**Background**
A rental firm hires out small automation cells by the week to workshops that tend presses and machine tools. It needs a small floor-mounted, enclosed six-axis robot arm. The units travel by van, get knocked and leaned on, and are set up by many hands. The firm already owns the separate cabinets with motor drivers and motion control.

**Goals**
- Carry 3 kg, with its centre of mass up to 50 mm from the centre of the tool flange, at a reach of 616 mm from the base axis to the wrist centre. The arm must hold this stretched out, all day.
- Turn at 400°/s or more at the base and shoulder axes, and at 650°/s or more at the other four.
- Swing at least 300° about the base.
- Return to a point within ±0.05 mm.
- Weigh no more than 40 kg, for two people to lift.
- Have no leads outside that can snag between base and tool. A gripper needs 24 V signals, up to 2 A, near the wrist.
- Let a fitter change any motor with hand tools without parting the main links, and restore the axis zeros without measuring instruments.

**Constraints**
- 300 arms a year.
- Making cost up to 6,500 euros without cabinet; tooling up to 50,000 euros.
- Pedestals have four M10 threads on a 162 mm square and two 6 mm dowels, at (-61, -86) and (61, 86) mm from the centre.
- Tool flange to ISO 9409-1-31.5-4-M5.
- Cabinet supply: single-phase 220 V, 1.05 kW.
- IP54, 0 to 45 °C.
- No axis may drop when power is cut.
- The maker has CNC mills and lathes, grinding, sheet metal work, polymer printing, painting and assembly. It buys mouldings, forgings, extrusions, all common kinds of casting, gears and electrical parts.

**Design reasoning**

**What the stretched arm asks of each axis**

1. *Link lengths.* The base axis (J1) carries the shoulder axis (J2) 15 mm ahead of it. The upper arm is 270 mm, the elbow offset 65 and the forearm 325. Reach is 15 + 270 + √(65² + 325²) = 616 mm. The flange lies 83 mm beyond the wrist centre.

2. *Holding torque.* At J2 the payload acts at up to 270 + 331 + 83 = 684 mm, which is 3 × 9.81 × 0.684 = 20 N m. With my estimate of the link weights the total is 70 N m, plus 1.5 for a load 50 mm off the flange. J3 needs about 29.5 N m, and J4 and J5 4.5 each. J6 needs 1.5. No weight loads J1. The arm holds all day, so rated torque has to cover these figures, not peak torque.

**Drives without backlash**

3. *Reducers.* One arcminute of play in a planetary gearbox at J2 moves the tool 684 × tan(1/60°) = 0.2 mm, twice the allowed spread of 0.1 mm. All six axes therefore get strain wave units with crossed roller bearings. Ratios are 80:1 at J1 and J2 and 50:1 at the rest. At 6,000 rpm these give 450 and 720°/s.

4. *Motors.* All are 220 V servos with absolute encoder and 24 V brake, so every axis has a brake for when power goes.
   - J1, 200 W: after the reducer's starting torque and seal drag, (0.64 - 0.1 - 0.1) × 80 × 0.8 - 1 = 27 N m.
   - J2, 400 W: 1.27 × 80 × 0.72 = 73 N m against 71.5. A 200 W motor would give 37. The high-torque reducer is rated at 82.
   - J3, 400 W: the motor gives 46 N m, of which the reducer bears 33, against 29.5.
   - J4, 100 W: (0.32 - 0.06 - 0.045) × 50 × 0.8 - 0.5 = 8 N m. A 50 W motor would give under 2.
   - J5, 100 W: 0.32 × 50 × 0.65 = 10 N m.
   - J6, 50 W: limited to the reducer's 3.7 N m.

**Forks that leave a way for the leads**

5. *Two-sided joints.* One-sided links would need a hollow reducer at J2, J3 and J5 to pass the leads. I use forks instead. A solid-input reducer sits in the near side, and a ball bearing on a hollow steel stub carries the far side. The stubs' bores are 84, 39 and 26 mm. Only J1 and J4 need hollow reducers.

6. *J2 motor on its axis.* The motor lies inside the upper arm's hub and drives the reducer directly. Its 79 mm corners pass the 84 mm stub, so it comes out while the arm stays on its twelve reducer screws. An 80 mm square motor would not pass.

7. *Belts elsewhere.* J1, J3, J4 and J5 have 1:1 toothed belts, with the motor beside the axis. Motors slide in slots to tension them. Only the motor pulley has rims, so the belt slides onto the other one. J6 is direct.

**Links meant to survive hire within the tooling budget**

8. *Sand-cast A356.* Pressure-die tools for eleven shapes of this size would exceed 50,000 euros. Milling from solid wastes too much: the upper arm alone fills a block of 152 × 148 × 394 mm, or 24 kg. Sand castings need only patterns and core boxes. They ask for about 1.1° of draft and 2.5 mm of machining stock.

9. *Walls.* Where the upper arm is open on both sides for the J3 motor, its flanks are 8 mm thick, at least 102 wide and 85 apart. J2's peak of 178 N m puts 178/0.085 = 2.1 kN in each, or 2.6 MPa. Casting and handling set the walls. Shear across the windows, the prongs, and knocks or leaning still have to be worked out. Covers are cast about 4 mm thick to take knocks.

10. *Shared shapes.* One upper-arm cover fits both sides, as does one forearm cover. J1 and J3 share a motor plate.

**Leads that twist inside**

11. *Harness.* Loose ETFE cores in PTFE wrap run through the joints. J1 twists them 170° each way over 285 mm, about 600° per metre, which is too much for jacketed cable. Ties, clamps or a grommet on both sides of each moving span keep the twist off the plugs. In-line connectors in the upper arm split the harness for service. An M12 socket on the forearm serves the gripper. There are no hoses.

**Sealing and finding zero**

12. *IP54.* Foam 1.5 mm thick is squeezed to 1 mm, with metal bosses at the screws or a rebate as stops. Lip seals close the turning seams at J1, J3 and J4. The near shoulder cover hides only a sealed reducer, so it has no gasket.

13. *Zeros.* A gauge blade in two 3 mm slots sets J1, and 3 mm pins set J2 and J3. Milled grooves set J4 to J6.

**How the pieces are made**
- Base, shoulder, upper arm, elbow, forearm, wrist and seven covers: sand cast, milled, painted.
- Stubs, input shafts and drive tube: C45, turned; bearing seats ground.
- Adapters and input flanges: 6061, turned. Flange ring and tool flange: stainless 303, turned.
- J1 sleeve: acetal, turned. J5 sleeve: 6061, turned.
- Motor plates, bottom plate and connector plate: steel, laser cut, then machined. J4 bearing plate: 6061, the same way. Wrist cap: 5052, laser cut.
- Clamps and relief plate: stainless 304, laser cut and bent.
- Hood, liner, plug rack, steady and J4 sleeve: PA12, powder printed.
- Gaskets: cut from foam sheet.
- Board with the encoders' backup cells: FR4, etched and populated.
- Bought: motors, reducers, belts, pulleys, bearings, seals, connectors and fasteners.

**Order of assembly**
1. Fit the J1 reducer to the shoulder, lower both into the base, then fit motor, belt and relief plate from below.
2. Set the upper arm in the shoulder's fork; fit the J2 reducer, stub and motor, then the near cover.
3. Set the elbow in the arm's fork; fit the J3 reducer, stub, input, motor and belt.
4. Push the forearm with the J4 reducer into the elbow's nose; fit bearing plate, motor, belt and steady from behind.
5. Hang the wrist with the J5 drive, then push in the J6 drive and fit the tool flange.
6. Draw in, tie and plug the harness; set the zeros; close the covers.

**Check against the brief**
- Reach: met, 616 mm. J3 stops 3.7° short of a straight arm, which costs 0.3 mm.
- Holding 3 kg all day: to be tested. J2 has only 2% in hand, on estimated link weights, and its motor sits in a closed hub. Before release, the links must be weighed and the motor rated for that heat; if it falls short, J2 needs a stronger one.
- Speed: to be tested. The ratios give 450 and 720°/s. At J1 and J2, 400°/s takes 5,333 rpm at the reducer's input, which its supplier has to confirm.
- Base swing: met, 340° against 300°.
- Repeatability: to be tested.
- Mass: met, 35 kg against 40.
- Leads inside: met for the arm's own leads; missed for the gripper's, which runs outside from the forearm socket across J5 and J6. Before release, the user lead must run on through the J5 stub to a socket on the wrist, whose room has to be worked out; the buyer has to say whether a short lead across J6 may stay outside. Gripper supply: socket and in-line connectors are rated at just the 2 A asked, so their derating in the warm arm has to be worked out. Life of the J1 harness is to be tested.
- Motor change: to be tested. The J1 motor needs the arm unbolted from its pedestal, and the J2 motor needs the harness drawn back out of its stub. Any motor or belt taken out leaves its axis without a brake, so the manual must have the fitter prop or sling the links beyond it first. The J1 and J4 belts run round the harness, which must be unplugged and drawn back to change them.
- Zeros: met for J1 to J3. J4 to J6 are lined up by eye, so their accuracy is to be tested.
- Pedestal and tool flange: met, with 11 mm holes on 162 mm, dowel holes as given, and four M5 on 31.5 mm. A tool's screws may enter 7.5 mm at most, because the reducer's output lies right behind the threads.
- Supply: to be tested. The motors add up to 1,250 W, so the cabinet must limit its whole draw, with losses, brakes and gripper, to 1.05 kW.
- IP54 and 0 to 45 °C: to be tested. The seams at J2, J5 and J6 rely on their reducers' bearing seals, and the far sides of J2, J3 and J5 on their ball bearings' seals, which the suppliers have to confirm.
- Holding without power: brakes on all six axes; to be tested. Their torque isn't specified yet; J2's must hold 71.5 / 80 = 0.9 N m. At J3, J4 and J5 the brake holds through the belt, so a broken belt lets the axis drop. The manual must have these belts changed at an interval that a life test sets before release.
- Cost: not costed, nor is tooling; quotes for 300 a year have to settle both. Sand castings, shared covers and plates, and solid-input reducers serve it.
- Known weak spots: only J1 has a hard stop; J2 and J3 need stops too, unless the buyer confirms safety-rated limits in the cabinet. J1's holds the drive's peak torque, 81 N m (0.75 kN, under 150 of 1,080 MPa in its M10 bolt), but not the stretched arm at full speed, so controller limits and brake must act first. That misses ISO 10218-1, which asks the stop to halt the loaded, stretched arm at full speed by itself. Before release, the buffer's travel and the strength of its bolt, boss and lug have to be worked out for this; a longer buffer may cost some swing. The model doesn't have this stronger stop yet, nor the user lead's run through the J5 stub to a wrist socket. The J4 seam seal is a size made to order.

design.py (build123d, millimetres) builds the pieces and their assembly, and ends with product, the parts list, where each made piece names the folder of its shop programs. Its other words: bodies: what moves as one, the first standing still; joins: how the copies of a body hold; joints: a tree, each at 0 in the pose drawn; couples: gears, screws, belts and cables; cables: drawn only; order: each copy with the way it comes from, and how far; show: about six seconds of the product at work; stands: false if it is held, hung or bolted down; mounted: what a wall, door or bench holds; in_place: wound, tied or threaded where it sits; yearly: how many are made in a year; spec: the ratings, loads, sizes and flows of such a product; drives: what moves each axis; tools: tool points with their payload; unit: two parts of one bought reducer or screw. Part 1 of 5:

FILE: design.py
"""Small enclosed six-axis arm: 3 kg payload, 616 mm reach."""
import functools
import math
from bisect import bisect
from collections import namedtuple
from itertools import accumulate

from build123d import *


# ---------------------------------------------------------------- axes
J2_AHEAD, J2_HEIGHT = 15, 340
ARM_LENGTH, ELBOW_OFFSET, FOREARM_LENGTH, FLANGE_REACH = 270, 65, 325, 83
J2_POSE, J3_POSE = 4.5, 2.5

# ---------------------------------------------------------------- foundry and seals
DRAFT = math.tan(math.radians(1.1))
STOCK, PRINT = 2.5, 25  # machining stock; length of a core print
CAST_ROUND = 0.8  # on the square cast edges of box and upper arm
GASKET, GASKET_GAP, COVER_WALL = 1.5, 1, 4  # closed-cell foam, squeezed by a third
BOSS = {3: 5.2, 4: 6.5}  # stands in a gasket's hole, so that the cover is screwed down on metal

# ---------------------------------------------------------------- bought drives
Frame = namedtuple("Frame", "side corner flange pilot pilot_high circle screw holes shaft shaft_long notch")
Motor = namedtuple("Motor", "frame length brake")
FRAME_60 = Frame(60, 79, 7, 50, 3, 70, 5, 4, 14, 30, 9)
FRAME_40 = Frame(40, 53, 5, 30, 2.5, 46, 4, 2, 8, 25, 9)
MOTOR_400, MOTOR_200, MOTOR_100, MOTOR_50 = Motor(FRAME_60, 120, 22), Motor(FRAME_60, 101, 22), Motor(FRAME_40, 95, 18), Motor(FRAME_40, 82, 16)
ENCODER_LONG, PLUG, PLUG_SEAT, PLUG_APART, FLAT = 34, (7, 10, 16), 6, 6, 0.5
KEYS = {8: (2, 1.2), 10: (3, 1.8), 12: (4, 2.5), 14: (5, 3)}  # DIN 6885 A, by the shaft: side, depth in the shaft
MOTOR_KEYS, END_THREAD = {8: 14, 14: 20}, (5, 10)  # length of the key that comes in a motor's shaft; thread in the end of a 14 mm one, its depth
Hat = namedtuple("Hat", "outer ring inner length pitch outer_circle inner_circle screw outer_count inner_turns shaft bore shaft_long nose nose_long seal")
TWELVE = tuple(90 * k + turn for k in range(4) for turn in (-22.5, 0, 22.5))  # in threes, with room between for posts and earth screw
EIGHT = tuple(22.5 + 45 * k for k in range(8))
HAT_J1 = Hat(110, 26, 85, 36, 63.5, 102, 77, 4, 12, TWELVE, 38, 29, 72, 55, 8, (50, 7))  # the nose of the end cover holds the input seal: outside, width
HAT_J2 = Hat(110, 24, 85, 34.5, 63.5, 102, 77, 4, 12, tuple(30 * k for k in range(12)), 0, 0, 0, 0, 0, None)
HAT_J4 = Hat(80, 20, 60, 30, 43, 74, 54, 3, 8, EIGHT, 25, 19, 50, 40, 6, (33, 6))
J2_CAM_FLOOR, J2_CAM_WEB, J2_CAM_HUB = 22, 4, 26  # the J2 wave generator is drawn onto the end of its motor's shaft
Cup = namedtuple("Cup", "flange thick body output length nose pitch circle turns output_circle output_turns screw mouth mouth_deep disc hub floor shaft bearing")
SQUARE_EIGHT, TOOL_TURNS, TOOL_DOWEL_TURN = tuple(45 * k for k in range(8)), (-18, 18, 162, 198), 270  # the tool flange's screws lie between its tool threads
CUP_20 = Cup(84, 6, 70, 56, 38.5, 3, 51, 78, SQUARE_EIGHT, 32, EIGHT, 5, 60, 8, 17, 24, 23.7, 10, "6800")
CUP_17 = Cup(62, 10, 49, 36, 26.5, 2, 43, 56, SQUARE_EIGHT, 22, EIGHT, 3, 48, 6, 11.5, 15.5, 15.2, 8, "688")
CUP_14 = Cup(57, 14, 44, 36, 25, 2, 35, 51, EIGHT, 30, TOOL_TURNS, 4, 40, 4.5, 9.5, 15.5, 16.5, 8, None)
Pulley = namedtuple("Pulley", "teeth bore width hub hub_long nose nose_long screw rim")  # HTD 3M; only the motor's has rims, so that the belt slides on
BELT_PITCH, BELT_BACK, PULLEY_FLANGE = 3, 1.3, 1
J1_MOTOR_PULLEY, J1_PULLEY = Pulley(50, 14, 12, 26, 7, 0, 0, 4, PULLEY_FLANGE), Pulley(50, 38, 12, 46, 7, 0, 0, 4, 0)
J3_MOTOR_PULLEY, J3_PULLEY = Pulley(40, 14, 12, 0, 0, 0, 0, 4, PULLEY_FLANGE), Pulley(40, 12, 12, 0, 0, 16, 1.7, 4, 0)
J4_MOTOR_PULLEY, J4_PULLEY = Pulley(34, 8, 12, 0, 0, 0, 0, 3, PULLEY_FLANGE), Pulley(34, 25, 12, 31, 5.5, 28, 2.5, 3, 0)
J5_MOTOR_PULLEY, J5_PULLEY = Pulley(28, 8, 9, 0, 0, 0, 0, 3, PULLEY_FLANGE), Pulley(28, 10, 9, 0, 0, 13.5, 1.5, 3, 0)
BEARINGS = {"688": (8, 16, 5, 10.6), "6800": (10, 19, 5, 12.9), "6900": (10, 22, 6, 13.8), "6001": (12, 28, 8, 17.1),  # bore, outside, width, inner ring
            "6805": (25, 37, 7, 28.8), "6806": (30, 42, 7, 33.8), "6809": (45, 58, 7, 49.2), "6818": (90, 115, 13, 98)}
N7 = {42: 0.02, 58: 0.025, 115: 0.04}  # what a seat in aluminium is smaller than its bearing
WAVE_GAP, WAVE_PRESS, WAVE_SHEET = 1.5, 0.2, 0.4  # a wave washer's room, how far it reaches into each side, its strip
PITCH = {2.5: 0.45, 3: 0.5, 4: 0.7, 5: 0.8, 10: 1.5, 12: 1}
CLEAR = {2.5: 2.9, 3: 3.4, 4: 4.5, 5: 5.5}  # ISO 273
HEAD = {2.5: (4.5, 2), 3: (5.5, 2.5), 4: (7, 3), 5: (8.5, 4)}  # ISO 4762: head, key
COUNTERSINK = 6.9  # ISO 10642 M3
SLIP, STUB_PLAY = 0.03, 0.15  # taken off a spigot that is pushed in by hand; off a stub, which centres itself in its bearing before it is tightened
K5, G6 = 0.005, -0.01  # ground bearing seats: pressed, floating
DOWEL_HOLE, DOWEL_SLIP = 3.98, 4.02  # holds a 4 m6 pin; slides over it
TICK_DEEP = 0.8  # of a milled zero mark
EDGE_BREAK, SMALL_BREAK = 0.4, 0.3  # at 45 degrees: on the castings' milled edges that a hand meets; at holes and low steps
PIN, PIN_DEEP, PIN_PLUG = 3, 5, 5  # J2 and J3 are zeroed by a pin in two H7 holes: its size, how far it enters the moving link, the thread that closes the way
ZERO_SLOT = (3, 4, 9)  # J1 is zeroed by a gauge blade in two slots across the seam: wide, deep, long

# ---------------------------------------------------------------- base
FOOT_HALF, FOOT_TOP, FOOT_CORNER, FOOT_PAD, FOOT_RELIEF = 97, 15, 14, 44, 3
FOOT_BOLTS, FOOT_HOLE, FOOT_SPOT, FOOT_SPOT_AT, FOOT_DOWELS = 81, 11, 20, 12.5, [(-61, -86), (61, 86)]
SPOT_BREAK = (0.9, 140)  # at a spot face's rim: wide, angle; only a long drill's point reaches it beside the column
COLUMN_R, COLUMN_TOP = 96, 189
BOX_HALF, BOX_BOTTOM, BOX_TOP, BOX_END, BOX_PLATE = 60, 8, 168, 179, 5
COLUMN_IN, COLUMN_ROOF, BOX_IN, BOX_WALL = 83, 178, 49, 9
WELL_R, WELL_BORE, DECK_TOP, DECK_UNDER, DECK_BORE, PILOT = 73, 114, 160, 148, 56, 2
J1_SEAL, J1_TOP = (110, 130, 12), 194
J1_CENTRES, J1_MOTOR_AT, J1_BELT_AT = 54, 113, 130  # 258-3M belt
BOTTOM_D, BOTTOM_THICK, BOTTOM_CIRCLE, BOTTOM_SEAT, BOTTOM_SEAL = 187, 3, 176, 6.3, (161, 171)
BOX_SCREWS = [(y, z) for y in (-54.5, 54.5) for z in (96, 160)] + [(y, 12.5) for y in (-40, 40)]
BUFFER_AT, BUFFER, BUFFER_BOSS = 108.5, (20, 13, 10, 15), 24  # outside, height, thread, its length; it stands on a boss as high as the seam
SOCKET_AT, SOCKET_FLANGE, SOCKET_BODY, SOCKET_CUT, SOCKET_SCREWS, LEVER_HALF = 49, (113, 43, 4), (93, 43, 29), (86, 35), (103, 32), 30  # size 16B housing
BOARD, BOARD_CORNER, BOARD_AT, BOARD_HOLES, STANDOFF = (90, 66, 1.6), 3, 120, (41, 29), 12
HEADERS, TRUNK_HEADERS, HEADER_HIGH = [(x, y) for y in (-16, -6) for x in (24, 0, -24)], [(-12, -26), (12, -26)], 9  # JST PH
CELLS, CELL_PEGS, CELL_PEG = [(-26, 24), (-26, 6)], [(2.75, 6), (49.25, -6)], 2.6  # plus pins of two AA holders, Keystone 2460
EARTH_AT, EARTH_TURN, LUG = (-35, 78), 45, (8, 0.8, 6.5, 4, 11)  # on the plate, under the deck; ring, sheet, offset, barrel, height
TOOTH_WASHER = 0.5  # bites into the metal under each lug
POST_TURNS, J1_POST, RELIEF_EAR, J1_TIE_AT = (135, 225), 100, 6, 60
MARK = (9, 8, 1.2)  # zero mark: wide, long, proud

# ---------------------------------------------------------------- shoulder
SHOULDER_BOTTOM, CHEEK_R, CHEEK_IN, CHEEK_LAND, CHEEK_RIM, CHEEK_OUT, CHEEK_BEVEL = 191, 74, 61, 78, 92, 105, 15
CHEEK_COVER_BOTTOM = 222
CHEEK_OUTLINE = [(-J2_AHEAD, J2_HEIGHT, CHEEK_R + 1), (-131, 258, -64), (-104, 174, 22), (104, 172, 22), (150, 258, -75)]
FLARE = [(184, 96, 2), (207, 96, 2), (216, 96.5, 2), (224, 98.5, 2.05), (233, 101.5, 2.2), (246, 104.5, 2.5), (259, 107, 2.8), (280, 110, 3.2), (300, 112, 3.6)]  # height, half width, fullness
FORK_FLOOR = [(-125, 228, 3), (-15, 260, 90), (45, 277, 20), (125, 277, 3)]  # its front is lowered to clear the arm at 120 degrees
FORK_BEVEL = (96, 116, 20)  # inside the cheeks' lower front corners, where the arm's neck widens at 120 degrees: radii about J2, slope in degrees
LUG_REACH, LUG_ROOT, LUG_TIP = 109, (16, 14), (10, 8)  # the J1 stop: wide and high at the seam's rim and at its tip
CHEEK_SCREWS = [(-56, 280), (-53, 233), (52, 233), (54, 280)]
CHEEK_INNER_SCREWS, SHOULDER_EARTH = [(-27, 238), (-2, 238), (23, 238)], (10.5, 240)
SHOULDER_FLOOR, SHOULDER_IN, SHOULDER_WALL, SHOULDER_WINDOW = 204, 84, 68, [(-43, 229), (40, 229), (40, 252), (-15, 252), (-43, 244)]
SHOULDER_ROOM = [(-86, 204), (86, 204), (70, 226), (60, 265), (-15, 250), (-59, 240), (-68, 222)]
J2_SEAT, J2_THROAT, J2_STUB_SEAT, J2_PIN = 68, 94, 72, (0, 63)

# ---------------------------------------------------------------- upper arm (from the J2 axis)
HUB_HALF, NECK_HALF, EYE_R, WAIST_HALF, FLANK_R = 59.5, 59, 50, 46, 600
ARM_LAND, ARM_OUT, ARM_STEP, NECK_R, ARM_CORNER = 76, 98, 98, 18, 8
PRONG_IN, ARM_FLOOR, FORK_R = 58.5, 186, 12
ARM_FLOOR_EDGE = (33, 166)  # lowered to clear the elbow at 75 degrees
ARM_COVER_EDGE = [(89, 0.3), (96.2, 4), (ARM_OUT, 7.4)]  # distance from the middle, inset
ARM_SCREWS = [(-44, 106), (44, 106), (-40, ARM_LENGTH + 22), (40, ARM_LENGTH + 22)]
ARM_WALL, ARM_IN, J2_WEB, J2_WEB_BORE = 8, 50, 48, 64
J3_CENTRES, J3_MOTOR_AT, J3_SEAT, J3_STUB_SEAT, J3_BELT_AT = 126, 62, 66.5, 70, 79.5  # 372-3M belt
J2_PLUG = (-48, 64)
RIB, RIB_ENDS, RIB_PROUD, ARM_PORT = (50, 56), ((-42, -37), (10, -36)), 2.5, (0, -60)  # the arc inside the near prong: radii, its corners, height; the hole below it
EYE_PAD = (49, 1.5, 30)  # radius of its foot, how deep that lies in the prong, slope of its rim in degrees
ARM_CLAMP_AT, J3_PIN, J3_WINDOW = 205, (30, -30), (34, 37, 35)  # the J3 motor's windows reach so far below it on the near and the far side, and above it

# ---------------------------------------------------------------- elbow (from the J3 axis)
ELBOW_HALF, ELBOW_HUB_R, ELBOW_NOSE, ELBOW_JOINT, ELBOW_WALL = 57, 48, 158.5, 52, 4.5
ELBOW_ROWS = [  # x, half width, bottom, top, fullness above and below, widest at
    (-161, 46, 19, 111, 2, 2, 65), (-120, 50, 20, 116, 2, 2.3, 65), (-86, 53, 19.5, 121, 2.1, 2.6, 65), (-66, 54.3, 12, 124, 2.15, 2.6, 65), (-52, 55, 0, 126, 2.2, 2.4, 65),
    (-36, 55.6, -14, 128, 2.2, 2.3, 65), (0, 56.2, -24, 133, 2.3, 2.3, 66), (30, 56.2, -13, 138, 2.4, 2.4, 68), (44, 56, -1, 139.5, 2.4, 2.6, 69), (55, 55.7, 7, 139.5, 2.4, 2.7, 70)]
CAP_ROWS = [(50, 55.9, 4, 139.6, 2.4, 2.66, 70), (64, 54.6, 13, 138.7, 2.4, 2.6, 72), (78, 51.5, 23, 136.5, 2.4, 2.5, 75), (94, 43.5, 37, 129.5, 2.4, 2.4, 80),
            (105, 32.5, 52, 119, 2.3, 2.3, 84), (111, 19, 67, 105, 2.2, 2.2, 85), (113, 8, 77, 93, 2, 2, 85)]
CAP_SCREWS, ELBOW_MOUTH = [(-33, 98), (33, 98), (-27, 34), (27, 34)], (45, 21, 129, 2, 2, 68)
ELBOW_SLOT, ELBOW_DOT, ELBOW_PLUG, J3_PLUG = (-90, 36, 103), (-109, 71), (-7, 58), (-55, 28)
DOT_AT, J2_PLUG_SEAT, J3_PLUG_SEAT = 50.8, 57.8, 55
J3_SEAL, J3_WEB, J4_SEAL, J4_CLEAR, J4_WEB, J4_WEB_BORE = (70, 78, 5), 24, (80, 86, 4), 83, 122, 44
J4_CENTRES, J4_PLATE_AT, J4_PLATE, J4_BELT_AT, J4_LEDGE = 36, 45, 8, 23, (36, 7)  # 174-3M belt
J4_POST, J4_POSTS, J4_EAR, J4_MOTOR_PLATE, J4_TRAVEL = 20, (24.5, 19, 43), 4.5, 5, (-2, 1)  # across, two heights over the axis; the motor slides down to slacken its belt and up to tighten it
STEADY_SCREWS, STEADY_LONG, STEADY_THICK, STEADY_SPIGOT, ELBOW_TIE_AT = (24.5, -9), 25, 4, (7, 2), (28, -31)  # the tie: behind the J3 axis, under the J4 axis

# ---------------------------------------------------------------- forearm and wrist (from the wrist centre)
FORE_R, FORE_HALF, FORE_SWELL, FORE_END, FORE_LIP, FORE_IN, FORE_GAP = 39, 42.5, 110, 165, 4, 38.5, 89
FORE_LAND, FORE_OUT = 55, 74
FORE_COVER_EDGE = [(64, 0.25), (72.5, 6.5), (FORE_OUT, 9.5)]
FORE_SCREWS, USER_SOCKET = [(-11.5, 32.5), (-11.5, -32.5)], (112, 28)
LIP_SCREWS, FORE_ROOM, FORE_CLAMP_AT = (62, 25), (96, 155, 39, 37), 84
PRONG_POCKETS, PRONG_POCKET = {1: [(36, 90)], -1: [(-76, -35)]}, (30, 11.5)  # from, to on the near and the far side; half height, depth
J5_CENTRES, J5_MOTOR_AT, J5_SEAT, J5_STUB_SEAT, J5_BELT_AT = 121.5, 44, 45, 50, 60  # 327-3M belt
WRIST_R, WRIST_HALF, WRIST_NOSE, WRIST_TAIL, WRIST_CAP = 38, 37, 53, 45, 3
WRIST_ROWS = [(-56, 34.4, 2), (-48, 34.4, 2), (-38, 34.4, 2.3), (-26, 34.4, 2.8), (-10, 34.2, 3.1), (20, 33, 3.2), (47, 31, 3.2)]  # x, half size, fullness
WRIST_IN, WRIST_WALL, WRIST_SCREWS, WRIST_SEAL, J5_WEB, J6_ROOM = 22.5, 5, 22, (45, 53), 24, 13
RING_D, RING_LONG, RING_CIRCLE, RING_BAND = 69, 20.5, 62, 4
J6_INPUT_AT, ADAPTER_THICK, TICK_TURN = 50, 6, 105  # the J6 zero marks lie between two of the ring's screws
TOOL_D, TOOL_RECESS, TOOL_CIRCLE, TOOL_SPIGOT, TOOL_SKIRT = 40, 20, 31.5, 6.2, 52  # ISO 9409-1-31.5-4-M5

# ---------------------------------------------------------------- plates, stubs and sleeves
Plate = namedtuple("Plate", "frame long wide thick slots")
PLATE_60, PLATE_40, SLOT_TRAVEL = Plate(FRAME_60, 62, 84, 6, (10, 37)), Plate(FRAME_40, 44, 64, 5, (10, 27)), 3
Stub = namedtuple("Stub", "bearing reach bore flange thick circle screw turns")
J2_STUB = Stub("6818", J2_STUB_SEAT - HUB_HALF, 84, 134, 5, 126, 4, [60 * k for k in range(6)])
J3_STUB = Stub("6809", J3_STUB_SEAT - ELBOW_HALF, 39, 74, 4, 66, 3, (45, 135, 225, 315))
J5_STUB = Stub("6806", J5_STUB_SEAT - WRIST_HALF, 26, 56, 4, 50, 3, (45, 135, 225, 315))
Input = namedtuple("Input", "cup pulley bearing plate boss top lip cord clip groove lug cam_key pulley_key end_screw")  # circlip DIN 472: thickness, groove, height of its lugs
J3_INPUT = Input(CUP_20, J3_PULLEY, "6001", 3.5, 36, 6.5, 1.2, 1.5, 1.2, 29.4, 4.8, 12, 10, (4, 8))
J5_INPUT = Input(CUP_17, J5_PULLEY, "6900", 3, 29, 4.5, 1, 1, 1, 23, 4.2, 8, 8, (3, 6))
END_WASHER, END_PLAY = 1, 0.2  # an input shaft ends short of its inner bearing, so that the washer clamps ring and wave generator
Sleeve = namedtuple("Sleeve", "recess outside bore length play way nose circle")  # way: the bore of the link behind the flange, which a nose may line
J1_SLEEVE, J4_SLEEVE, SLEEVE_FLANGE = Sleeve(48, 27, 24, 78, 0.1, 27, 0, 37), Sleeve(38, 16.4, 14, 158, 0.3, 19, 5, 27), 3
J5_SLEEVE = (29.5, 5, 25, 22, 18)  # seat, its length, outside, bore, length
J5_SLEEVE_PRESS = 0.04  # s6 in an H7 seat
J2_ADAPTER, J2_ADAPTER_CIRCLE, J2_ADAPTER_TURNS, J2_HEAD_SEAT = (82, 8, 7), 72, (75, 105, 255, 285), 4.3
DRIVE_TUBE = (31, 12, 20, 27)  # socket, its depth, bore, outside
Clamp = namedtuple("Clamp", "span high wide sheet screws screw angle")
FLAT_CLAMP, CLAMP_EAR, PAD_THICK = Clamp(30, 5.5, 10, 1, 25, 3, 45), 4.5, 1.5  # for one layer of leads

# ---------------------------------------------------------------- harness anchors
BIG_WRAP, SMALL_WRAP, WRAP_WALL, WRAP_LONG = 14, 10.7, 0.8, 12  # bores as tied: twelve leads lie in 15.2, eleven in 14.6 and seven in 11.5 when loose
BIG_TIE, SMALL_TIE = (4.8, 1.2, 5), (2.5, 1, 4)  # wide, thick, head
TONGUE, TONGUE_WAIST, TONGUE_ROOT = (11, 2.5), (8, 5.6), 9  # wide, thick; the waist that keeps a tie in place: wide, long
Grommet = namedtuple("Grommet", "holes apart neck tight lips high wall collar collar_long")
J5_GROMMET = Grommet((3.4, 3), 4, 13, 0.6, 17, 2.5, 2, 9.5, 6)  # a hole for each lead, 0.5 to 0.6 under its size; the neck is so much too tight for its seat
BOW_AT, BOW_ENDS, BOW_LEAN, BOW_BELLY = 89.8, (14.4, 82.4), 20, (-10, -32)  # the J2 bow: its plane; its ties, from the axis; the lower one stands at the middle of the range
GUARD_TOP, HOOD, HOOD_POST, HOOD_SCREWS, HOOD_SEAT = 81.5, (80.6, 83, 45), 110, [(35.5, 0), (-35.5, 0)], 5  # the face that the bow slides on; bore, outside, lower end
LINER, LINER_SCREWS = (-59, -88, 26, -30), [(18, -79), (-51, -79)]
INLINE_AT, INLINE_PITCH, INLINE_COUNT, INLINE_LONG, INLINE_WAIST = 157, 8.2, 7, (10, 18), (6, 10)  # plug as far as it shows, socket; the socket's waist: wide, long
RACK_FLOOR, RACK_SCREWS, RACK_BARB = 2.5, [(36.5, 0), (-36.5, 0)], 0.4


# ================================================================ shapes
def chain(circles, inset=0.0):
    """A closed outline that runs counter-clockwise round circles (x, y, r) and along their tangents; a negative r is a hollow."""
    ring = [(Vector(x, y), r - inset) for x, y, r in circles]
    normals = []
    for (a, ra), (b, rb) in zip(ring, ring[1:] + ring[:1]):
        normals.append(math.atan2((b - a).Y, (b - a).X) - math.acos(max(-1, min(1, (ra - rb) / (b - a).length))))
    on = lambda k, turn: ring[k][0] + Vector(math.cos(turn), math.sin(turn)) * ring[k][1]
    edges = []
    for k, (_, r) in enumerate(ring):
        a, b = normals[k - 1], normals[k]
        sweep = (b - a) % math.tau if r > 0 else -((a - b) % math.tau)
        edges.append(Edge.make_three_point_arc(on(k, a), on(k, a + sweep / 2), on(k, b)))
        edges.append(Edge.make_line(on(k, b), on((k + 1) % len(ring), b)))
    return Wire(edges)


def corners(points, r):
    """The circles that round a counter-clockwise polygon; a point may carry its own radius."""
    out = []
    for before, p, after in zip(points[-1:] + points[:-1], points, points[1:] + points[:1]):
        a, b = (Vector(*p[:2]) - Vector(*before[:2])).normalized(), (Vector(*after[:2]) - Vector(*p[:2])).normalized()
        size = p[2] if len(p) > 2 else r
        centre = Vector(*p[:2]) + (b - a).normalized() * (size / math.sqrt((1 + a.dot(b)) / 2))
        out.append((centre.X, centre.Y, math.copysign(size, a.cross(b).Z)))
    return out


def box_outline(x0, y0, x1, y1, r):
    return corners([(x0, y0), (x1, y0), (x1, y1), (x0, y1)], r)


def stack(circles, levels, plane=Plane.XY):
    """A body with straight flanks through one outline at levels (height on the plane, inset)."""
    if len(levels) == 2 and levels[0][1] == levels[1][1]:
        return Solid.extrude(Face(plane.offset(levels[0][0]) * chain(circles, levels[0][1])), plane.z_dir * (levels[1][0] - levels[0][0]))
    return Solid.make_loft([plane.offset(height) * chain(circles, inset) for height, inset in levels], ruled=True)


def prism(circles, a, b, plane=Plane.XY, inset=0.0):
    return stack(circles, [(a, inset), (b, inset)], plane)


def drafted(circles, half, plane, inset=0.0):
    """A body that tapers both ways from its parting plane."""
    return stack(circles, [(-half, inset + half * DRAFT), (0, inset), (half, inset + half * DRAFT)], plane)


def lathe(points, plane=Plane.XY):
    """A body of revolution about the plane's normal, from (radius, height) points."""
    return plane * Solid.revolve(Face(Wire.make_polygon([(r, 0, z) for r, z in points])), 360, Axis.Z)


def rod(d, a, b, plane=Plane.XY, at=(0, 0)):
    return plane * (Pos(*at, min(a, b)) * Solid.make_cylinder(d / 2, abs(b - a)))


def block(x0, x1, y0, y1, z0, z1):
    return Pos(min(x0, x1), min(y0, y1), min(z0, z1)) * Solid.make_box(abs(x1 - x0), abs(y1 - y0), abs(z1 - z0))


def oval(half, low, high, above, below, mid):
    """A closed section, as wide as 2 x half at mid; fullness 2 is an ellipse, 4 nearly square."""
    points = []
    for k in range(32):
        c, s = math.sin(k * math.tau / 32), -math.cos(k * math.tau / 32)
        n, rise = (above, high - mid) if s > 0 else (below, mid - low)
        reach = (abs(c) ** n + abs(s) ** n) ** (-1 / n)
        points.append(Vector(half * reach * c, mid + rise * reach * s))
    return Wire([Edge.make_spline(points, periodic=True, parameters=list(range(33)))])


def even(rows, count):
    """Rows at even steps, on curves that pass through the given ones and never overshoot them."""
    steps = [math.hypot(b[0] - a[0], max(abs(v - u) for u, v in zip(a[1:], b[1:]))) for a, b in zip(rows, rows[1:])]
    rates = [[(v - u) / h for u, v in zip(a, b)] for a, b, h in zip(rows, rows[1:], steps)]
    slopes = [rates[0], *([2 * p * q / (p + q) if p * q > 0 else 0 for p, q in zip(a, b)] for a, b in zip(rates, rates[1:])), rates[-1]]
    marks, out = [0, *accumulate(steps)], []
    for i in range(count):
        s = i * marks[-1] / (count - 1)
        k = min(bisect(marks, s) - 1, len(steps) - 1)
        t, h = (s - marks[k]) / steps[k], steps[k]
        out.append([(1 + 2 * t) * (1 - t) ** 2 * a + t * (1 - t) ** 2 * h * p + t * t * (3 - 2 * t) * b + t * t * (t - 1) * h * q for a, b, p, q in zip(rows[k], rows[k + 1], slopes[k], slopes[k + 1])])
    return out


def tube(rows, count=24):
    """A smooth body along X through rows (x, half width, bottom, top, fullness above, below, widest at)."""
    return Solid.make_loft([Plane.YZ.offset(x) * oval(*rest) for x, *rest in even(rows, count)])


def flare(wall=0.0):
    """The shoulder's trunk: round at the seam, fuller toward the cheeks."""
    rows = [(z, half - wall, n) for z, half, n in FLARE]
    return Solid.make_loft([Plane.XY.offset(z) * oval(half, -half, half, n, n, 0) for z, half, n in even(rows, 14)])


WAYS = {"+X": ((0, 1, 0), (1, 0, 0)), "-X": ((0, -1, 0), (-1, 0, 0)), "+Y": ((-1, 0, 0), (0, 1, 0)), "-Y": ((1, 0, 0), (0, -1, 0)), "+Z": ((1, 0, 0), (0, 0, 1)), "-Z": ((1, 0, 0), (0, 0, -1))}
ORIGIN, CENTRE = (0, 0, 0), [(0, 0)]


def side(way, level, centre=ORIGIN):
    """The plane that looks along way, so far from a joint's centre."""
    across, out = WAYS[way]
    return Plane(Vector(centre) + Vector(out) * level, x_dir=across, z_dir=out)


def circle(d, turns):
    """Points on a bolt circle: so many, evenly from half a step, or at these angles."""
    turns = [(k + 0.5) * 360 / turns for k in range(turns)] if isinstance(turns, int) else turns
    return [(d / 2 * math.cos(math.radians(a)), d / 2 * math.sin(math.radians(a))) for a in turns]


def four(x, y, about=(0, 0)):
    return [(about[0] + i * x, about[1] + k * y) for i in (-1, 1) for k in (-1, 1)]


def flipped(points):
    """The same points as seen from the opposite side."""
    return [(-x, y) for x, y in points]


def places(plane, points=CENTRE, spin=0):
    return [plane.location * Pos(x, y) * Rot(0, 0, spin) for x, y in points]


def cone(d, a, b, plane, at=(0, 0), slope=DRAFT):
    """A round body of diameter d at a, which tapers toward b."""
    return lathe([(0, a), (d / 2, a), (d / 2 - slope * abs(b - a), b), (0, b)], plane.shift_origin(plane.from_local_coords(at)))


def peg(d, a, b, plane, pull):
    """A round body that lies in a parting: its ends slope both ways from it."""
    (low, high), r = sorted((a, b)), d / 2 + 1
    rise, along = r * DRAFT, Plane(plane.origin, x_dir=plane.z_dir, z_dir=plane.z_dir.cross(Vector(WAYS[pull][1])))
    section = Wire.make_polygon([(low, -r, -r), (high, -r, -r), (high + rise, 0, -r), (high, r, -r), (low, r, -r), (low - rise, 0, -r)])
    return rod(d, low - 5, high + 5, plane) & (along * Solid.extrude(Face(section), (0, 0, 2 * r)))


def lugs(points, r, reach):
    """Outlines of round lugs at screws, each tied to the wall that lies along reach(x, y)."""
    return [[(x, y, r), (x + reach(x, y)[0], y + reach(x, y)[1], r)] for x, y in points]


def sideways(x, y):
    return math.copysign(24, x), 0


def rounded(solid, r, where=lambda at: True):
    """A body or core with its sharp edges filleted."""
    solid = solid.solids()[0]
    creased = lambda edge, faces: len(faces) == 2 and faces[0].normal_at(edge @ 0.5).get_angle(faces[1].normal_at(edge @ 0.5)) > 20
    return solid.fillet(r, [edge for edge in solid.edges() if where(edge @ 0.5) and creased(edge, [face for face in solid.faces() if edge in face.edges()])])


def through(outlines, plane):
    """A body with straight flanks through (height, circles) outlines."""
    return Solid.make_loft([plane.offset(height) * chain(circles) for height, circles in outlines], ruled=True)


# ================================================================ machined features
# Each starts on its plane, goes depth into the piece, and clears what stands up to "above" over the plane.
Cut = namedtuple("Cut", "kind name plane at size depth above lead angle", defaults=(0, 0, 90))
POINT = math.tan(math.radians(20))  # a carbide drill's point


def facing(name, plane, box, above=2 * STOCK + 2):
    return Cut("face", name, plane, CENTRE, box, 0, above)


def pocket(name, plane, circles, depth, above=0, at=CENTRE):
    return Cut("pocket", name, plane, at, circles, depth, above)


def bore(name, plane, d, depth, above=0, at=CENTRE, lead=0, angle=90):
    return Cut("bore", name, plane, at, d, depth, above, lead, angle)


def seat(name, plane, d, depth, lead=0.5, at=CENTRE):
    """An H7 bore with its lead-in."""
    return Cut("seat", name, plane, at, d, depth, 0, lead)


def back_face(name, plane, d):
    """A round face behind a bore."""
    return Cut("back", name, plane, CENTRE, d, 0, STOCK + 0.5)


def spot(name, plane, at, d, above):
    """A counterbore or spot face whose floor is the plane."""
    return Cut("spot", name, plane, at, d, 0, above)


def gasket_land(plane, box, screws, m):
    """A cover's joint is lowered for its gasket; a boss stays round each screw."""
    return Cut("land", "gasket land", plane, screws, (box, BOSS[m]), GASKET_GAP)


def zero_mark(plane, start, end, depth=TICK_DEEP):
    """A V groove of 90 degrees."""
    return Cut("mark", "zero mark", plane, [start, end], 0, depth, 1.5)


def holes(name, plane, at, d, depth, above=0, blind=False):
    return Cut("blind" if blind else "drill", name, plane, at, d, depth, above)


def countersunk(name, plane, at, depth):
    return Cut("drill", name, plane, at, CLEAR[3], depth, 0, (COUNTERSINK - CLEAR[3]) / 2)


def broken_mouths(name, plane, at, d, wide=SMALL_BREAK, angle=90):
    """A small countersink at the mouth of each hole; its depth is that of the cone's point."""
    return Cut("sink", name, plane, at, d, (d / 2 + wide) / math.tan(math.radians(angle / 2)), 0.2, wide, angle)


def tapped(name, plane, at, m, depth, blind=True):
    return Cut("blind tap" if blind else "tap", name, plane, at, m, depth)


def reamed(name, plane, at, d, depth, above=0, blind=True):
    return Cut("blind ream" if blind else "ream", name, plane, at, d, depth, above)


def drilled_depth(cut):
    """How deep the full diameter of the drill goes."""
    return cut.depth + {"blind tap": 3 * PITCH.get(cut.size, 1), "blind ream": 1}.get(cut.kind, 0)


def drill_size(cut):
    return round(cut.size - PITCH[cut.size], 2) if "tap" in cut.kind else round(cut.size - 0.2, 1) if "ream" in cut.kind else cut.size


def removed(cut):
    """The metal that one feature takes away."""
    top = cut.above + 0.2
    if cut.kind == "face":
        x0, y0, x1, y1 = cut.size
        return [cut.plane * block(x0, x1, y0, y1, 0, top)]
    if cut.kind == "land":
        (x0, y0, x1, y1), boss = cut.size
        return [cut.plane * block(x0, x1, y0, y1, -cut.depth, top).cut(*[rod(boss, -cut.depth - 1, 1, at=at) for at in cut.at])]
    if cut.kind == "mark":
        half = cut.depth + top
        return [stack([(*at, half) for at in cut.at], [(0.04 - cut.depth, half - 0.04), (top, 0)], cut.plane)]
    if cut.kind == "pocket":
        return [prism([(x + u, y + v, r) for u, v, r in cut.size], -cut.depth, top, cut.plane) for x, y in cut.at]
    r, low = cut.size / 2, -cut.depth
    if cut.kind == "sink":
        return [place * lathe([(0, low), ((r + cut.lead) * (1 + top / cut.depth), top), (0, top)]) for place in places(cut.plane, cut.at)]
    mouth = [(r, -cut.lead / math.tan(math.radians(cut.angle / 2))), (r + cut.lead, 0), (r + cut.lead, top)] if cut.lead else [(r, top)]
    if "blind" in cut.kind:
        core, end = drill_size(cut) / 2, -drilled_depth(cut)
        floor = [(0, end - core * POINT), (core, end), *([(core, low), (r, low)] if core < r else [])]
    else:
        floor = [(0, low), (r, low)]
    tool = lathe([*floor, *mouth, (0, top)])
    return [place * tool for place in places(cut.plane, cut.at)]


def machine(*setups):
    """Cuts the features of each set-up into the piece that is being built."""
    for cuts in setups:
        for cut in cuts:
            add(removed(cut), mode=Mode.SUBTRACT)


# A turned piece: steps (diameter, from, to) along z outside and inside, and grooves (diameter, from, to).
Turned = namedtuple("Turned", "outside inside grooves inner_grooves edge", defaults=((), (), (), 0.4))


def contour(steps, edge, way):
    """(radius, z) points along steps, with every proud corner chamfered; way is 1 outside and -1 inside."""
    points = []
    for k, (d, a, b) in enumerate(steps):
        for z, other, inward in ((a, steps[k - 1] if k else None, 1), (b, steps[k + 1] if k + 1 < len(steps) else None, -1)):
            rise = way * (d - other[0]) / 2 if other and other[0] else 2 * edge
            size = min(edge, rise / 2) if rise > 0 and d else 0
            points += [(d / 2 - way * size, z), (d / 2, z + inward * size)][::inward] if size else [(d / 2, z)]
    return points


def turn(shape):
    """Revolves a turned piece's section and sinks its grooves."""
    first, last = shape.outside[0][1], shape.outside[-1][2]
    inside = contour(shape.inside, shape.edge, -1) if shape.inside else [(0, first), (0, last)]
    add(lathe(contour(shape.outside, shape.edge, 1) + inside[::-1]))
    for d, a, b in shape.grooves:
        add(ring(d, d + 6, a, b), mode=Mode.SUBTRACT)
    for d, a, b in shape.inner_grooves:
        add(rod(d, a, b), mode=Mode.SUBTRACT)


def ring(inside, outside, a, b):
    return lathe([(inside / 2, a), (outside / 2, a), (outside / 2, b), (inside / 2, b)])


def cut_away(*solids):
    for solid in solids:
        add(solid, mode=Mode.SUBTRACT)


def stub_seat(stub, plane, land):
    """The recess, pilot bore and screw holes of a support stub; plane is the cover's land."""
    outside = BEARINGS[stub.bearing][1]
    floor = plane.offset(-land)
    return [bore("stub recess", plane, stub.flange + 1, land, lead=0.5), seat("stub pilot", floor, outside + 1, stub.reach), tapped("stub screws", floor, circle(stub.circle, stub.turns), stub.screw, stub.reach, blind=False)]


def bearing_seat(stub, plane, throat):
    """The seat of a support bearing, which is pressed down onto its shoulder, and the way through it."""
    _, outside, width, _ = BEARINGS[stub.bearing]
    return [seat("support bearing", plane, outside - N7[outside], width), bore("throat", plane.offset(-width), outside - 5, throat)]


def cup_seat(cup, plane, land, ledge):
    """The pilot, way and screw holes of a cup reducer in a prong; plane is the cover's land."""
    floor = plane.offset(-land)
    return [seat("reducer pilot", plane, cup.flange, land), bore("reducer way", floor, cup.body + 1, ledge + 1, lead=0.4), tapped("reducer screws", floor, cup_screws(cup), 3, ledge + 1, blind=False)]


def cup_screws(cup):
    return circle(cup.circle, cup.turns)


def output_screws(cup):
    return circle(cup.output_circle, cup.output_turns)


def clamp_screws(clamp, about=(0, 0)):
    return [(about[0] + way * clamp.screws, about[1]) for way in (1, -1)]


def sleeve_screws(sleeve):
    return circle(sleeve.circle, (90, 270))


def motor_screws(frame):
    return circle(frame.circle, [45 + 360 * k / frame.holes for k in range(frame.holes)])


# ================================================================ base
J2, J3, J4 = (-J2_AHEAD, 0, J2_HEIGHT), (0, 0, ARM_LENGTH), (0, 0, ELBOW_OFFSET)
FOOT_OUTLINE = box_outline(-FOOT_HALF, -FOOT_HALF, FOOT_HALF, FOOT_HALF, FOOT_CORNER)
LEDGE_AT = J1_MOTOR_AT + PLATE_60.thick
J1_PLATE_SCREWS = four(*PLATE_60.slots, (J1_CENTRES, 0))


def mark(plane, slope=0.4):
    """A zero mark: a small pad with sloping sides."""
    wide, long, proud = MARK
    return stack(box_outline(-wide / 2, -long / 2, wide / 2, long / 2, 1.5), [(-1.5, -1.5 * slope), (proud, proud * slope)], plane)


def zero_slot(seam, way):
    """One half of the J1 gauge slot; it is milled from the seam, in one set-up with the reducer's pilot."""
    wide, deep, long = ZERO_SLOT
    return pocket("zero slot", seam, [(0, way * (COLUMN_R + reach), wide / 2) for reach in (wide / 2 - deep, wide)], long)


def foot_top(y):
    """The foot's upper face rises with the draft toward the parting."""
    return FOOT_TOP + (FOOT_HALF / 2 - abs(y)) * DRAFT


@functools.cache
def base_casting():
    reach, lean = FOOT_HALF + STOCK, FOOT_HALF * DRAFT
    with BuildPart() as p:
        add(peg(2 * COLUMN_R, FOOT_TOP - 5, COLUMN_TOP + STOCK, Plane.XY, "+Y"))
        add(drafted(box_outline(-reach - lean, -STOCK - lean, reach + lean, FOOT_TOP + lean / 2, 2.5), reach, Plane.XZ))
        add(rounded(drafted(box_outline(0, BOX_BOTTOM - 0.5, BOX_END + STOCK + 1, BOX_TOP + 0.5, 2.5), BOX_HALF, Plane.XZ), CAST_ROUND))
        add(rounded(drafted(box_outline(COLUMN_IN, BOX_TOP - 5, BUFFER_AT + BUFFER_BOSS / 2, COLUMN_TOP + STOCK - 0.2, 2), BUFFER_BOSS / 2, Plane.XZ), CAST_ROUND))
        add(mark(side("+Y", COLUMN_R - 0.2, (0, 0, COLUMN_TOP - 5))))
    return p.part


def base_prints():
    box = box_outline(BOX_END - 12, BOX_BOTTOM + BOX_WALL, BOX_END + PRINT, BOX_TOP - BOX_WALL, 5)
    return [peg(2 * COLUMN_IN - 1, FOOT_TOP - 4, -PRINT, Plane.XY, "+Y"), peg(WELL_BORE - 2 * STOCK, DECK_TOP + STOCK + 1, COLUMN_TOP + PRINT, Plane.XY, "+Y"), drafted(box, BOX_IN - 0.5, Plane.XZ, 0.5)]


@functools.cache
def base_core():
    """The room of column and box, round the well that carries J1 and the ledges of its motor."""
    with BuildPart() as p:
        add([rod(2 * COLUMN_IN, FOOT_RELIEF + 8, DECK_TOP), rounded(ring(2 * WELL_R, 2 * COLUMN_IN, DECK_UNDER, COLUMN_ROOF), 4)])
        add(prism(box_outline(-BOX_IN, BOX_BOTTOM + BOX_WALL, BOX_IN, BOX_TOP - BOX_WALL, 5), 20, BOX_END - 6, Plane.YZ))
        with BuildPart(mode=Mode.SUBTRACT) as well:
            add(rod(2 * WELL_R, DECK_UNDER - STOCK, COLUMN_TOP))
            fillet(well.edges().sort_by(Axis.Z)[0], 8)
        (x, y), low = PLATE_60.slots, LEDGE_AT - STOCK
        for way in (1, -1):
            pad = [(J1_CENTRES - x, way * y, 6), (J1_CENTRES + x, way * y, 6)]
            arm = box_outline(J1_CENTRES - x - 7, min(way * (y - 7), way * 90), J1_CENTRES + x + 7, max(way * (y - 7), way * 90), 6)
            cut_away(prism(pad, low, LEDGE_AT + 4), prism(arm, LEDGE_AT + 2, LEDGE_AT + 12))
        add([rod(DECK_BORE - 2 * STOCK, DECK_UNDER - 8, DECK_TOP + 8), *base_prints()])
    return p.part


BASE_TOP = [
    facing("seam face", side("+Z", COLUMN_TOP), (-COLUMN_R - 2, -COLUMN_R - 3, BUFFER_AT + BUFFER_BOSS / 2 + 2, COLUMN_R + 3)),
    seat("J1 shaft seal", side("+Z", COLUMN_TOP), J1_SEAL[1], J1_SEAL[2], lead=0.8),
    bore("well", side("+Z", COLUMN_TOP - J1_SEAL[2]), WELL_BORE, COLUMN_TOP - J1_SEAL[2] - DECK_TOP),
    seat("J1 circular spline", side("+Z", DECK_TOP), HAT_J1.inner, PILOT),
    bore("J1 shaft way", side("+Z", DECK_TOP - PILOT), DECK_BORE, DECK_TOP - DECK_UNDER + 2),
    holes("J1 spline screws", side("+Z", DECK_TOP - PILOT), circle(HAT_J1.inner_circle, TWELVE), CLEAR[4], DECK_TOP - DECK_UNDER + 1),
    tapped("earth screw and posts", side("+Z", DECK_TOP - PILOT), circle(HAT_J1.inner_circle, [-EARTH_TURN, *POST_TURNS]), 4, DECK_TOP - DECK_UNDER - 1, blind=False),
    zero_slot(side("+Z", COLUMN_TOP), -1),
    back_face("spline screw face", side("-Z", -DECK_UNDER), HAT_J1.inner_circle + 10)]
BASE_SPOTS = [spot("bolt spot faces", side("+Z", FOOT_SPOT_AT), four(FOOT_BOLTS, FOOT_BOLTS), FOOT_SPOT, 4),
              broken_mouths("rims of the spot faces", side("+Z", foot_top(FOOT_BOLTS)), four(FOOT_BOLTS, FOOT_BOLTS), FOOT_SPOT, *SPOT_BREAK)]
BASE_BUFFER = [tapped("buffer", side("+Z", COLUMN_TOP), [(BUFFER_AT, 0)], BUFFER[2], BUFFER[3] + 2.5)]
BASE_FOOT = [
    facing("foot", side("-Z", 0), (-FOOT_HALF - 6, -FOOT_HALF - 6, FOOT_HALF + 6, FOOT_HALF + 6)),
    facing("relief along the arm", side("-Z", -FOOT_RELIEF), (-FOOT_HALF - 6, -FOOT_PAD, FOOT_HALF + 6, FOOT_PAD), FOOT_RELIEF),
    facing("relief across the arm", side("-Z", -FOOT_RELIEF), (-FOOT_PAD, -FOOT_HALF - 6, FOOT_PAD, FOOT_HALF + 6), FOOT_RELIEF),
    bore("bottom plate recess", side("-Z", 0), BOTTOM_D + 1, BOTTOM_SEAT),
    bore("gasket rebate", side("-Z", -BOTTOM_SEAT), BOTTOM_SEAL[1], GASKET_GAP),
    holes("anchor bolts", side("-Z", 0), four(FOOT_BOLTS, FOOT_BOLTS), FOOT_HOLE, FOOT_TOP + 1),
    reamed("dowels", side("-Z", 0), [(x, -y) for x, y in FOOT_DOWELS], 6, FOOT_TOP + 1, blind=False),
    tapped("bottom plate screws", side("-Z", -BOTTOM_SEAT), circle(BOTTOM_CIRCLE, 4) + circle(BOTTOM_CIRCLE, [90, 180, 270]), 3, 8),
    pocket("motor ledges", side("-Z", -LEDGE_AT), [(-PLATE_60.slots[0], 0, 10.5), (PLATE_60.slots[0], 0, 10.5)], 0, STOCK + 1, [(J1_CENTRES - 2, way * (PLATE_60.slots[1] - 3)) for way in (1, -1)])]
BASE_LEDGES = [tapped("motor plate screws", side("-Z", -LEDGE_AT), J1_PLATE_SCREWS, 4, 12.5, blind=False)]
BASE_REAR = [
    facing("connector plate land", side("+X", BOX_END), (-BOX_HALF - 2, BOX_BOTTOM - 2, BOX_HALF + 2, BOX_TOP + 2)),
    tapped("connector plate screws", side("+X", BOX_END), BOX_SCREWS, 4, 9)]


FOOT_TRIM = corners([(FOOT_HALF + 24, BOX_HALF + 0.1, 1), (FOOT_HALF, BOX_HALF + 0.1, 5.5), (FOOT_HALF, FOOT_HALF), (-FOOT_HALF, FOOT_HALF), (-FOOT_HALF, -FOOT_HALF), (FOOT_HALF, -FOOT_HALF),
                     (FOOT_HALF, -BOX_HALF - 0.1, 5.5), (FOOT_HALF + 24, -BOX_HALF - 0.1, 1)], FOOT_CORNER)


def foot_trim():
    """The stock round the foot's outline; under the box it is trimmed as far as the box's floor."""
    stock = block(-110, 110, -110, 110, -1, FOOT_TOP + 2)
    return stock - prism(FOOT_OUTLINE, -2, BOX_BOTTOM) - prism(FOOT_TRIM, BOX_BOTTOM - 1, FOOT_TOP + 3)


def make_base():
    with BuildPart() as p:
        add(base_casting())
        cut_away(base_core(), foot_trim())
        machine(BASE_FOOT, BASE_LEDGES, BASE_TOP, BASE_SPOTS, BASE_BUFFER, BASE_REAR)
    return p.part


# ================================================================ shoulder
def cheek_inset(y):
    return y * DRAFT + CHEEK_BEVEL * max(0, y - CHEEK_RIM) / (CHEEK_OUT - CHEEK_RIM)


def trunk(wall=0.0):
    """The flared trunk, and free room above it."""
    return flare(wall).fuse(block(-130, 130, -120, 120, FLARE[-1][0] - 1, J2_HEIGHT + 2 * CHEEK_R))


def fork_gap(half=CHEEK_IN):
    top = J2_HEIGHT + CHEEK_R + PRINT
    return prism(corners([*FORK_FLOOR, (125, top), (-125, top)], 3), -half, half, Plane.XZ)


def fork_bevel():
    """Widens the fork over the front of its floor."""
    start, end, slope = FORK_BEVEL
    wide = CHEEK_IN + (end - start) * math.tan(math.radians(slope))
    with BuildPart() as p:
        add(lathe([(start, -CHEEK_IN), (end, -wide), (end, wide), (start, CHEEK_IN)], side("+Y", 0, J2)))
        add(fork_gap(CHEEK_LAND), mode=Mode.INTERSECT)
        add(block(-J2_AHEAD - end, -J2_AHEAD, -CHEEK_LAND, CHEEK_LAND, SHOULDER_BOTTOM, J2_HEIGHT - CHEEK_R), mode=Mode.INTERSECT)
    return p.part

def stop_lug():
    """The wedge at the front of the seam that meets the J1 buffer."""
    low = SHOULDER_BOTTOM - STOCK
    section = lambda wide, high: box_outline(-wide / 2, low, wide / 2, SHOULDER_BOTTOM + high, 1.5)
    with BuildPart() as p:
        add(through([(COLUMN_R - 6, section(*LUG_ROOT)), (COLUMN_R - 1, section(*LUG_ROOT)), (LUG_REACH + 1, section(*LUG_TIP))], side("-X", 0)))
        flank = corners([(-LUG_REACH, low + 0.1), (0, low + 0.1), (0, SHOULDER_BOTTOM + LUG_ROOT[1] - 0.5), (1 - COLUMN_R, SHOULDER_BOTTOM + LUG_ROOT[1] - 0.5), (-LUG_REACH, SHOULDER_BOTTOM + LUG_TIP[1])], 2)
        add(drafted(flank, LUG_ROOT[0], Plane.XZ), mode=Mode.INTERSECT)
    return p.part


@functools.cache
def shoulder_casting():
    land, lug = CHEEK_LAND + STOCK, stop_lug()
    with BuildPart() as p:
        add(trunk())
        add(drafted(CHEEK_OUTLINE, CHEEK_OUT + 5, Plane.XZ), mode=Mode.INTERSECT)
        for way in ("-Y", "+Y"):  # the covers' places
            cut_away(stack(box_outline(-140, CHEEK_COVER_BOTTOM + STOCK, 140, 450, 2), [(land, 0), (land + 40, -40 * DRAFT)], side(way, 0)))
        low = SHOULDER_BOTTOM - STOCK
        cut_away(prism(corners([(-130, 150), (130, 150), (130, low + 1.5), (0, low - 130 * DRAFT + 1.5), (-130, low + 1.5)], 2), -130, 130, Plane.YZ))
        add(lug)
        add(mark(side("+Y", COLUMN_R - 0.2, (0, 0, SHOULDER_BOTTOM + 5))))
        add(stack(box_outline(-J2_AHEAD - CHEEK_R - 1, J2_HEIGHT - 4.5, -J2_AHEAD - CHEEK_R + 6, J2_HEIGHT + 4.5, 1), [(0, -CHEEK_IN * DRAFT), (CHEEK_IN + 7, 0.15)], Plane.XZ))  # J2 zero mark
    return p.part


def shoulder_prints():
    return [
        peg(J1_SLEEVE.bore - 2, SHOULDER_FLOOR + 3, SHOULDER_BOTTOM - PRINT, Plane.XY, "+Y"),
        stack(corners(SHOULDER_WINDOW, 6), [(-CHEEK_IN + 4, -0.5), (-CHEEK_LAND - PRINT, -0.5 + (CHEEK_LAND + PRINT - CHEEK_IN + 4) * DRAFT)], Plane.XZ),
        cone(J2_THROAT - 2 * STOCK, 0, CHEEK_LAND + PRINT, side("-Y", 0, J2)),
        cone(BEARINGS[J2_STUB.bearing][1] - 2 * STOCK + 1, 0, CHEEK_LAND + PRINT, side("+Y", 0, J2))]


@functools.cache
def shoulder_core():
    """The cable room under the fork's floor, with its window to the far cover."""
    with BuildPart() as p:
        add(rounded(prism(corners(SHOULDER_ROOM, 5), -SHOULDER_WALL, SHOULDER_WALL - STOCK, Plane.XZ), 3))
        add(rod(2 * SHOULDER_IN, SHOULDER_BOTTOM, J2_HEIGHT), mode=Mode.INTERSECT)
        add(shoulder_prints()[:2])
    return p.part


@functools.cache
def fork_core():
    return fork_gap().fuse(*shoulder_prints()[2:])


def cheek_land(way):
    return facing("cover land", side(way, CHEEK_LAND), (-112, CHEEK_COVER_BOTTOM, 112, J2_HEIGHT + CHEEK_R + 4), 24)


SHOULDER_UNDER = [
    facing("seam face", side("-Z", -SHOULDER_BOTTOM), (-LUG_REACH - 3, -COLUMN_R - 3, COLUMN_R + 3, COLUMN_R + 3)),
    seat("J1 flexspline", side("-Z", -SHOULDER_BOTTOM), HAT_J1.outer, J1_TOP - SHOULDER_BOTTOM),
    bore("sleeve flange", side("-Z", -J1_TOP), J1_SLEEVE.recess, SLEEVE_FLANGE, lead=0.4),
    bore("harness way", side("-Z", -J1_TOP - SLEEVE_FLANGE), J1_SLEEVE.way, SHOULDER_FLOOR - J1_TOP - 2),
    tapped("sleeve screws", side("-Z", -J1_TOP - SLEEVE_FLANGE), sleeve_screws(J1_SLEEVE), 3, SHOULDER_FLOOR - J1_TOP - SLEEVE_FLANGE + 0.5, blind=False),
    zero_slot(side("-Z", -SHOULDER_BOTTOM), 1),
    tapped("J1 ring screws", side("-Z", -J1_TOP), circle(HAT_J1.outer_circle, HAT_J1.outer_count), 4, SHOULDER_FLOOR - J1_TOP + 0.5, blind=False)]
SHOULDER_NEAR = [
    cheek_land("-Y"),
    seat("J2 flexspline", side("-Y", CHEEK_LAND, J2), HAT_J2.outer, CHEEK_LAND - J2_SEAT),
    bore("J2 throat", side("-Y", J2_SEAT, J2), J2_THROAT, J2_SEAT - CHEEK_IN + 1, lead=0.4),
    tapped("J2 ring screws", side("-Y", J2_SEAT, J2), circle(HAT_J2.outer_circle, HAT_J2.outer_count), 4, J2_SEAT - CHEEK_IN + 0.5, blind=False),
    holes("cover screws", side("-Y", CHEEK_LAND), CHEEK_INNER_SCREWS, CLEAR[5], CHEEK_LAND - SHOULDER_WALL + STOCK + 1),
    tapped("earth screw", side("-Y", CHEEK_LAND), [SHOULDER_EARTH], 4, CHEEK_LAND - SHOULDER_WALL + STOCK + 0.5, blind=False)]
SHOULDER_FAR = [
    cheek_land("+Y"),
    *stub_seat(J2_STUB, side("+Y", CHEEK_LAND, J2), CHEEK_LAND - J2_STUB_SEAT),
    tapped("cover screws", side("+Y", CHEEK_LAND), flipped(CHEEK_SCREWS), 4, 8),
    tapped("liner screws", side("+Y", CHEEK_LAND, J2), LINER_SCREWS, 4, 8),
    reamed("J2 mastering pin", side("+Y", J2_STUB_SEAT, J2), [J2_PIN], PIN, J2_STUB_SEAT - CHEEK_IN + 0.5, blind=False),
    spot("near cover screw seats", side("+Y", -SHOULDER_WALL), flipped(CHEEK_INNER_SCREWS), 13, STOCK + 1),
    spot("earth seat", side("+Y", -SHOULDER_WALL), flipped([SHOULDER_EARTH]), 18, STOCK + 1)]


def make_shoulder():
    with BuildPart() as p:
        add(shoulder_casting())
        cut_away(fork_core(), fork_bevel(), shoulder_core())
        machine(SHOULDER_UNDER, SHOULDER_NEAR, SHOULDER_FAR)
    return p.part


# The near cover hides only the sealed reducer and lies on the bare land; the far one closes the harness room and has a gasket.
CHEEK_JOINT = {1: CHEEK_LAND, -1: CHEEK_LAND + GASKET_GAP}
CHEEK_HOLLOW = [(-J2_AHEAD, J2_HEIGHT, CHEEK_R - 5.3), (*CHEEK_OUTLINE[1][:2], CHEEK_OUTLINE[1][2] - 6.6), (-50, 248, 8), (-40, 236, 8), (40, 236, 8), (52, 256, 13)]
CHEEK_LUGS = {1: lugs(CHEEK_INNER_SCREWS, 6, lambda x, z: (0, -14)), -1: lugs(CHEEK_SCREWS, 5.5, sideways)}
CHEEK_DOME = {1: (-2, 268, 34), -1: (8, 260, 31)}  # the lower end of the deepest room; on the far side it lies over the harness
COVER_STOCK = GASKET_GAP + 2


@functools.cache
def cheek_cover_casting(way):
    """A cover of the shoulder's cheek, cut from the shoulder's skin; way is 1 for the near one and -1 for the far one."""
    joint = CHEEK_JOINT[way] - COVER_STOCK
    with BuildPart() as p:
        add(trunk())
        add(stack(CHEEK_OUTLINE, [(way * y, cheek_inset(y)) for y in (joint, CHEEK_RIM, CHEEK_OUT)], Plane.XZ), mode=Mode.INTERSECT)
        cut_away(stack(box_outline(-140, 150, 140, CHEEK_COVER_BOTTOM + 0.5, 2), [(way * (joint - 1), 0), (way * 110, -34 * DRAFT)], Plane.XZ))
    return p.part


@functools.cache
def cheek_cover_core(way):
    """The inside of a cheek cover, round the lugs of its screws."""
    joint = CHEEK_JOINT[way] - COVER_STOCK - 1
    with BuildPart() as p:
        add(stack(CHEEK_HOLLOW, [(way * joint, -0.1), (way * (CHEEK_RIM - 2), 0.3), (way * (CHEEK_RIM + 4), 7)], Plane.XZ))
        add(stack([CHEEK_HOLLOW[0], CHEEK_DOME[way]], [(way * joint, 3), (way * (CHEEK_RIM - 1), 3.5), (way * (CHEEK_OUT - COVER_WALL), 13)], Plane.XZ))
        add(trunk(COVER_WALL + 1), mode=Mode.INTERSECT)
        cut_away(*[stack(lug, [(way * (joint - 1), 0), (way * CHEEK_OUT, -0.8)], Plane.XZ) for lug in CHEEK_LUGS[way]])
    return p.part


def cover_joint(way, level, box):
    """Facing of a cover's joint, which looks toward the middle of its link."""
    return facing("joint face", side(way, -level), box)


CHEEK_BOX = (-95, CHEEK_COVER_BOTTOM - 3, 95, J2_HEIGHT + CHEEK_R + 3)
NEAR_CHEEK_COVER = [cover_joint("+Y", CHEEK_JOINT[1], CHEEK_BOX), tapped("screws from inside", side("+Y", -CHEEK_JOINT[1]), flipped(CHEEK_INNER_SCREWS), 5, 11.5)]
CHEEK_SCREW_SEAT = 83
FAR_CHEEK_COVER = [cover_joint("-Y", CHEEK_LAND, CHEEK_BOX), gasket_land(side("-Y", -CHEEK_LAND), CHEEK_BOX, CHEEK_SCREWS, 4),
                   holes("rim screws", side("-Y", -CHEEK_LAND), CHEEK_SCREWS, CLEAR[4], CHEEK_SCREW_SEAT - CHEEK_LAND + 2)]
FAR_CHEEK_COVER_OUT = [spot("counterbores", side("+Y", CHEEK_SCREW_SEAT), flipped(CHEEK_SCREWS), 8, CHEEK_OUT - CHEEK_SCREW_SEAT)]


def make_near_cheek_cover():
    with BuildPart() as p:
        add(cheek_cover_casting(1))
        cut_away(cheek_cover_core(1))
        machine(NEAR_CHEEK_COVER)
    return p.part


def make_far_cheek_cover():
    with BuildPart() as p:
        add(cheek_cover_casting(-1))
        cut_away(cheek_cover_core(-1))
        machine(FAR_CHEEK_COVER, FAR_CHEEK_COVER_OUT)
    return p.part


# ================================================================ upper arm
FLANK = (WAIST_HALF + FLANK_R, math.sqrt((FLANK_R + CHEEK_R - 1) ** 2 - (WAIST_HALF + FLANK_R) ** 2) + 1.5)  # centre of the hollow flank
ARM_OUTLINE = [(0, 0, CHEEK_R - 1), (*FLANK, -FLANK_R), (0, ARM_LENGTH, EYE_R), (-FLANK[0], FLANK[1], -FLANK_R)]
J3_MOTOR = (0, 0, ARM_LENGTH - J3_CENTRES)
J3_PLATE_SCREWS = four(*PLATE_60.slots[::-1])
J2_SPLINE_SCREWS, J2_ADAPTER_SCREWS = circle(HAT_J2.inner_circle, HAT_J2.inner_turns), circle(J2_ADAPTER_CIRCLE, J2_ADAPTER_TURNS)


def arm_cover_outline(bottom, r, inset=0.0):
    """The upper arm's outline above a height, with round lower corners."""
    x = FLANK[0] - math.sqrt((FLANK_R + inset + r) ** 2 - (FLANK[1] - bottom - r) ** 2) - 0.01
    return [(x, bottom + r, r), *[(u, v, size - inset) for u, v, size in ARM_OUTLINE[1:]], (-x, bottom + r, r)]
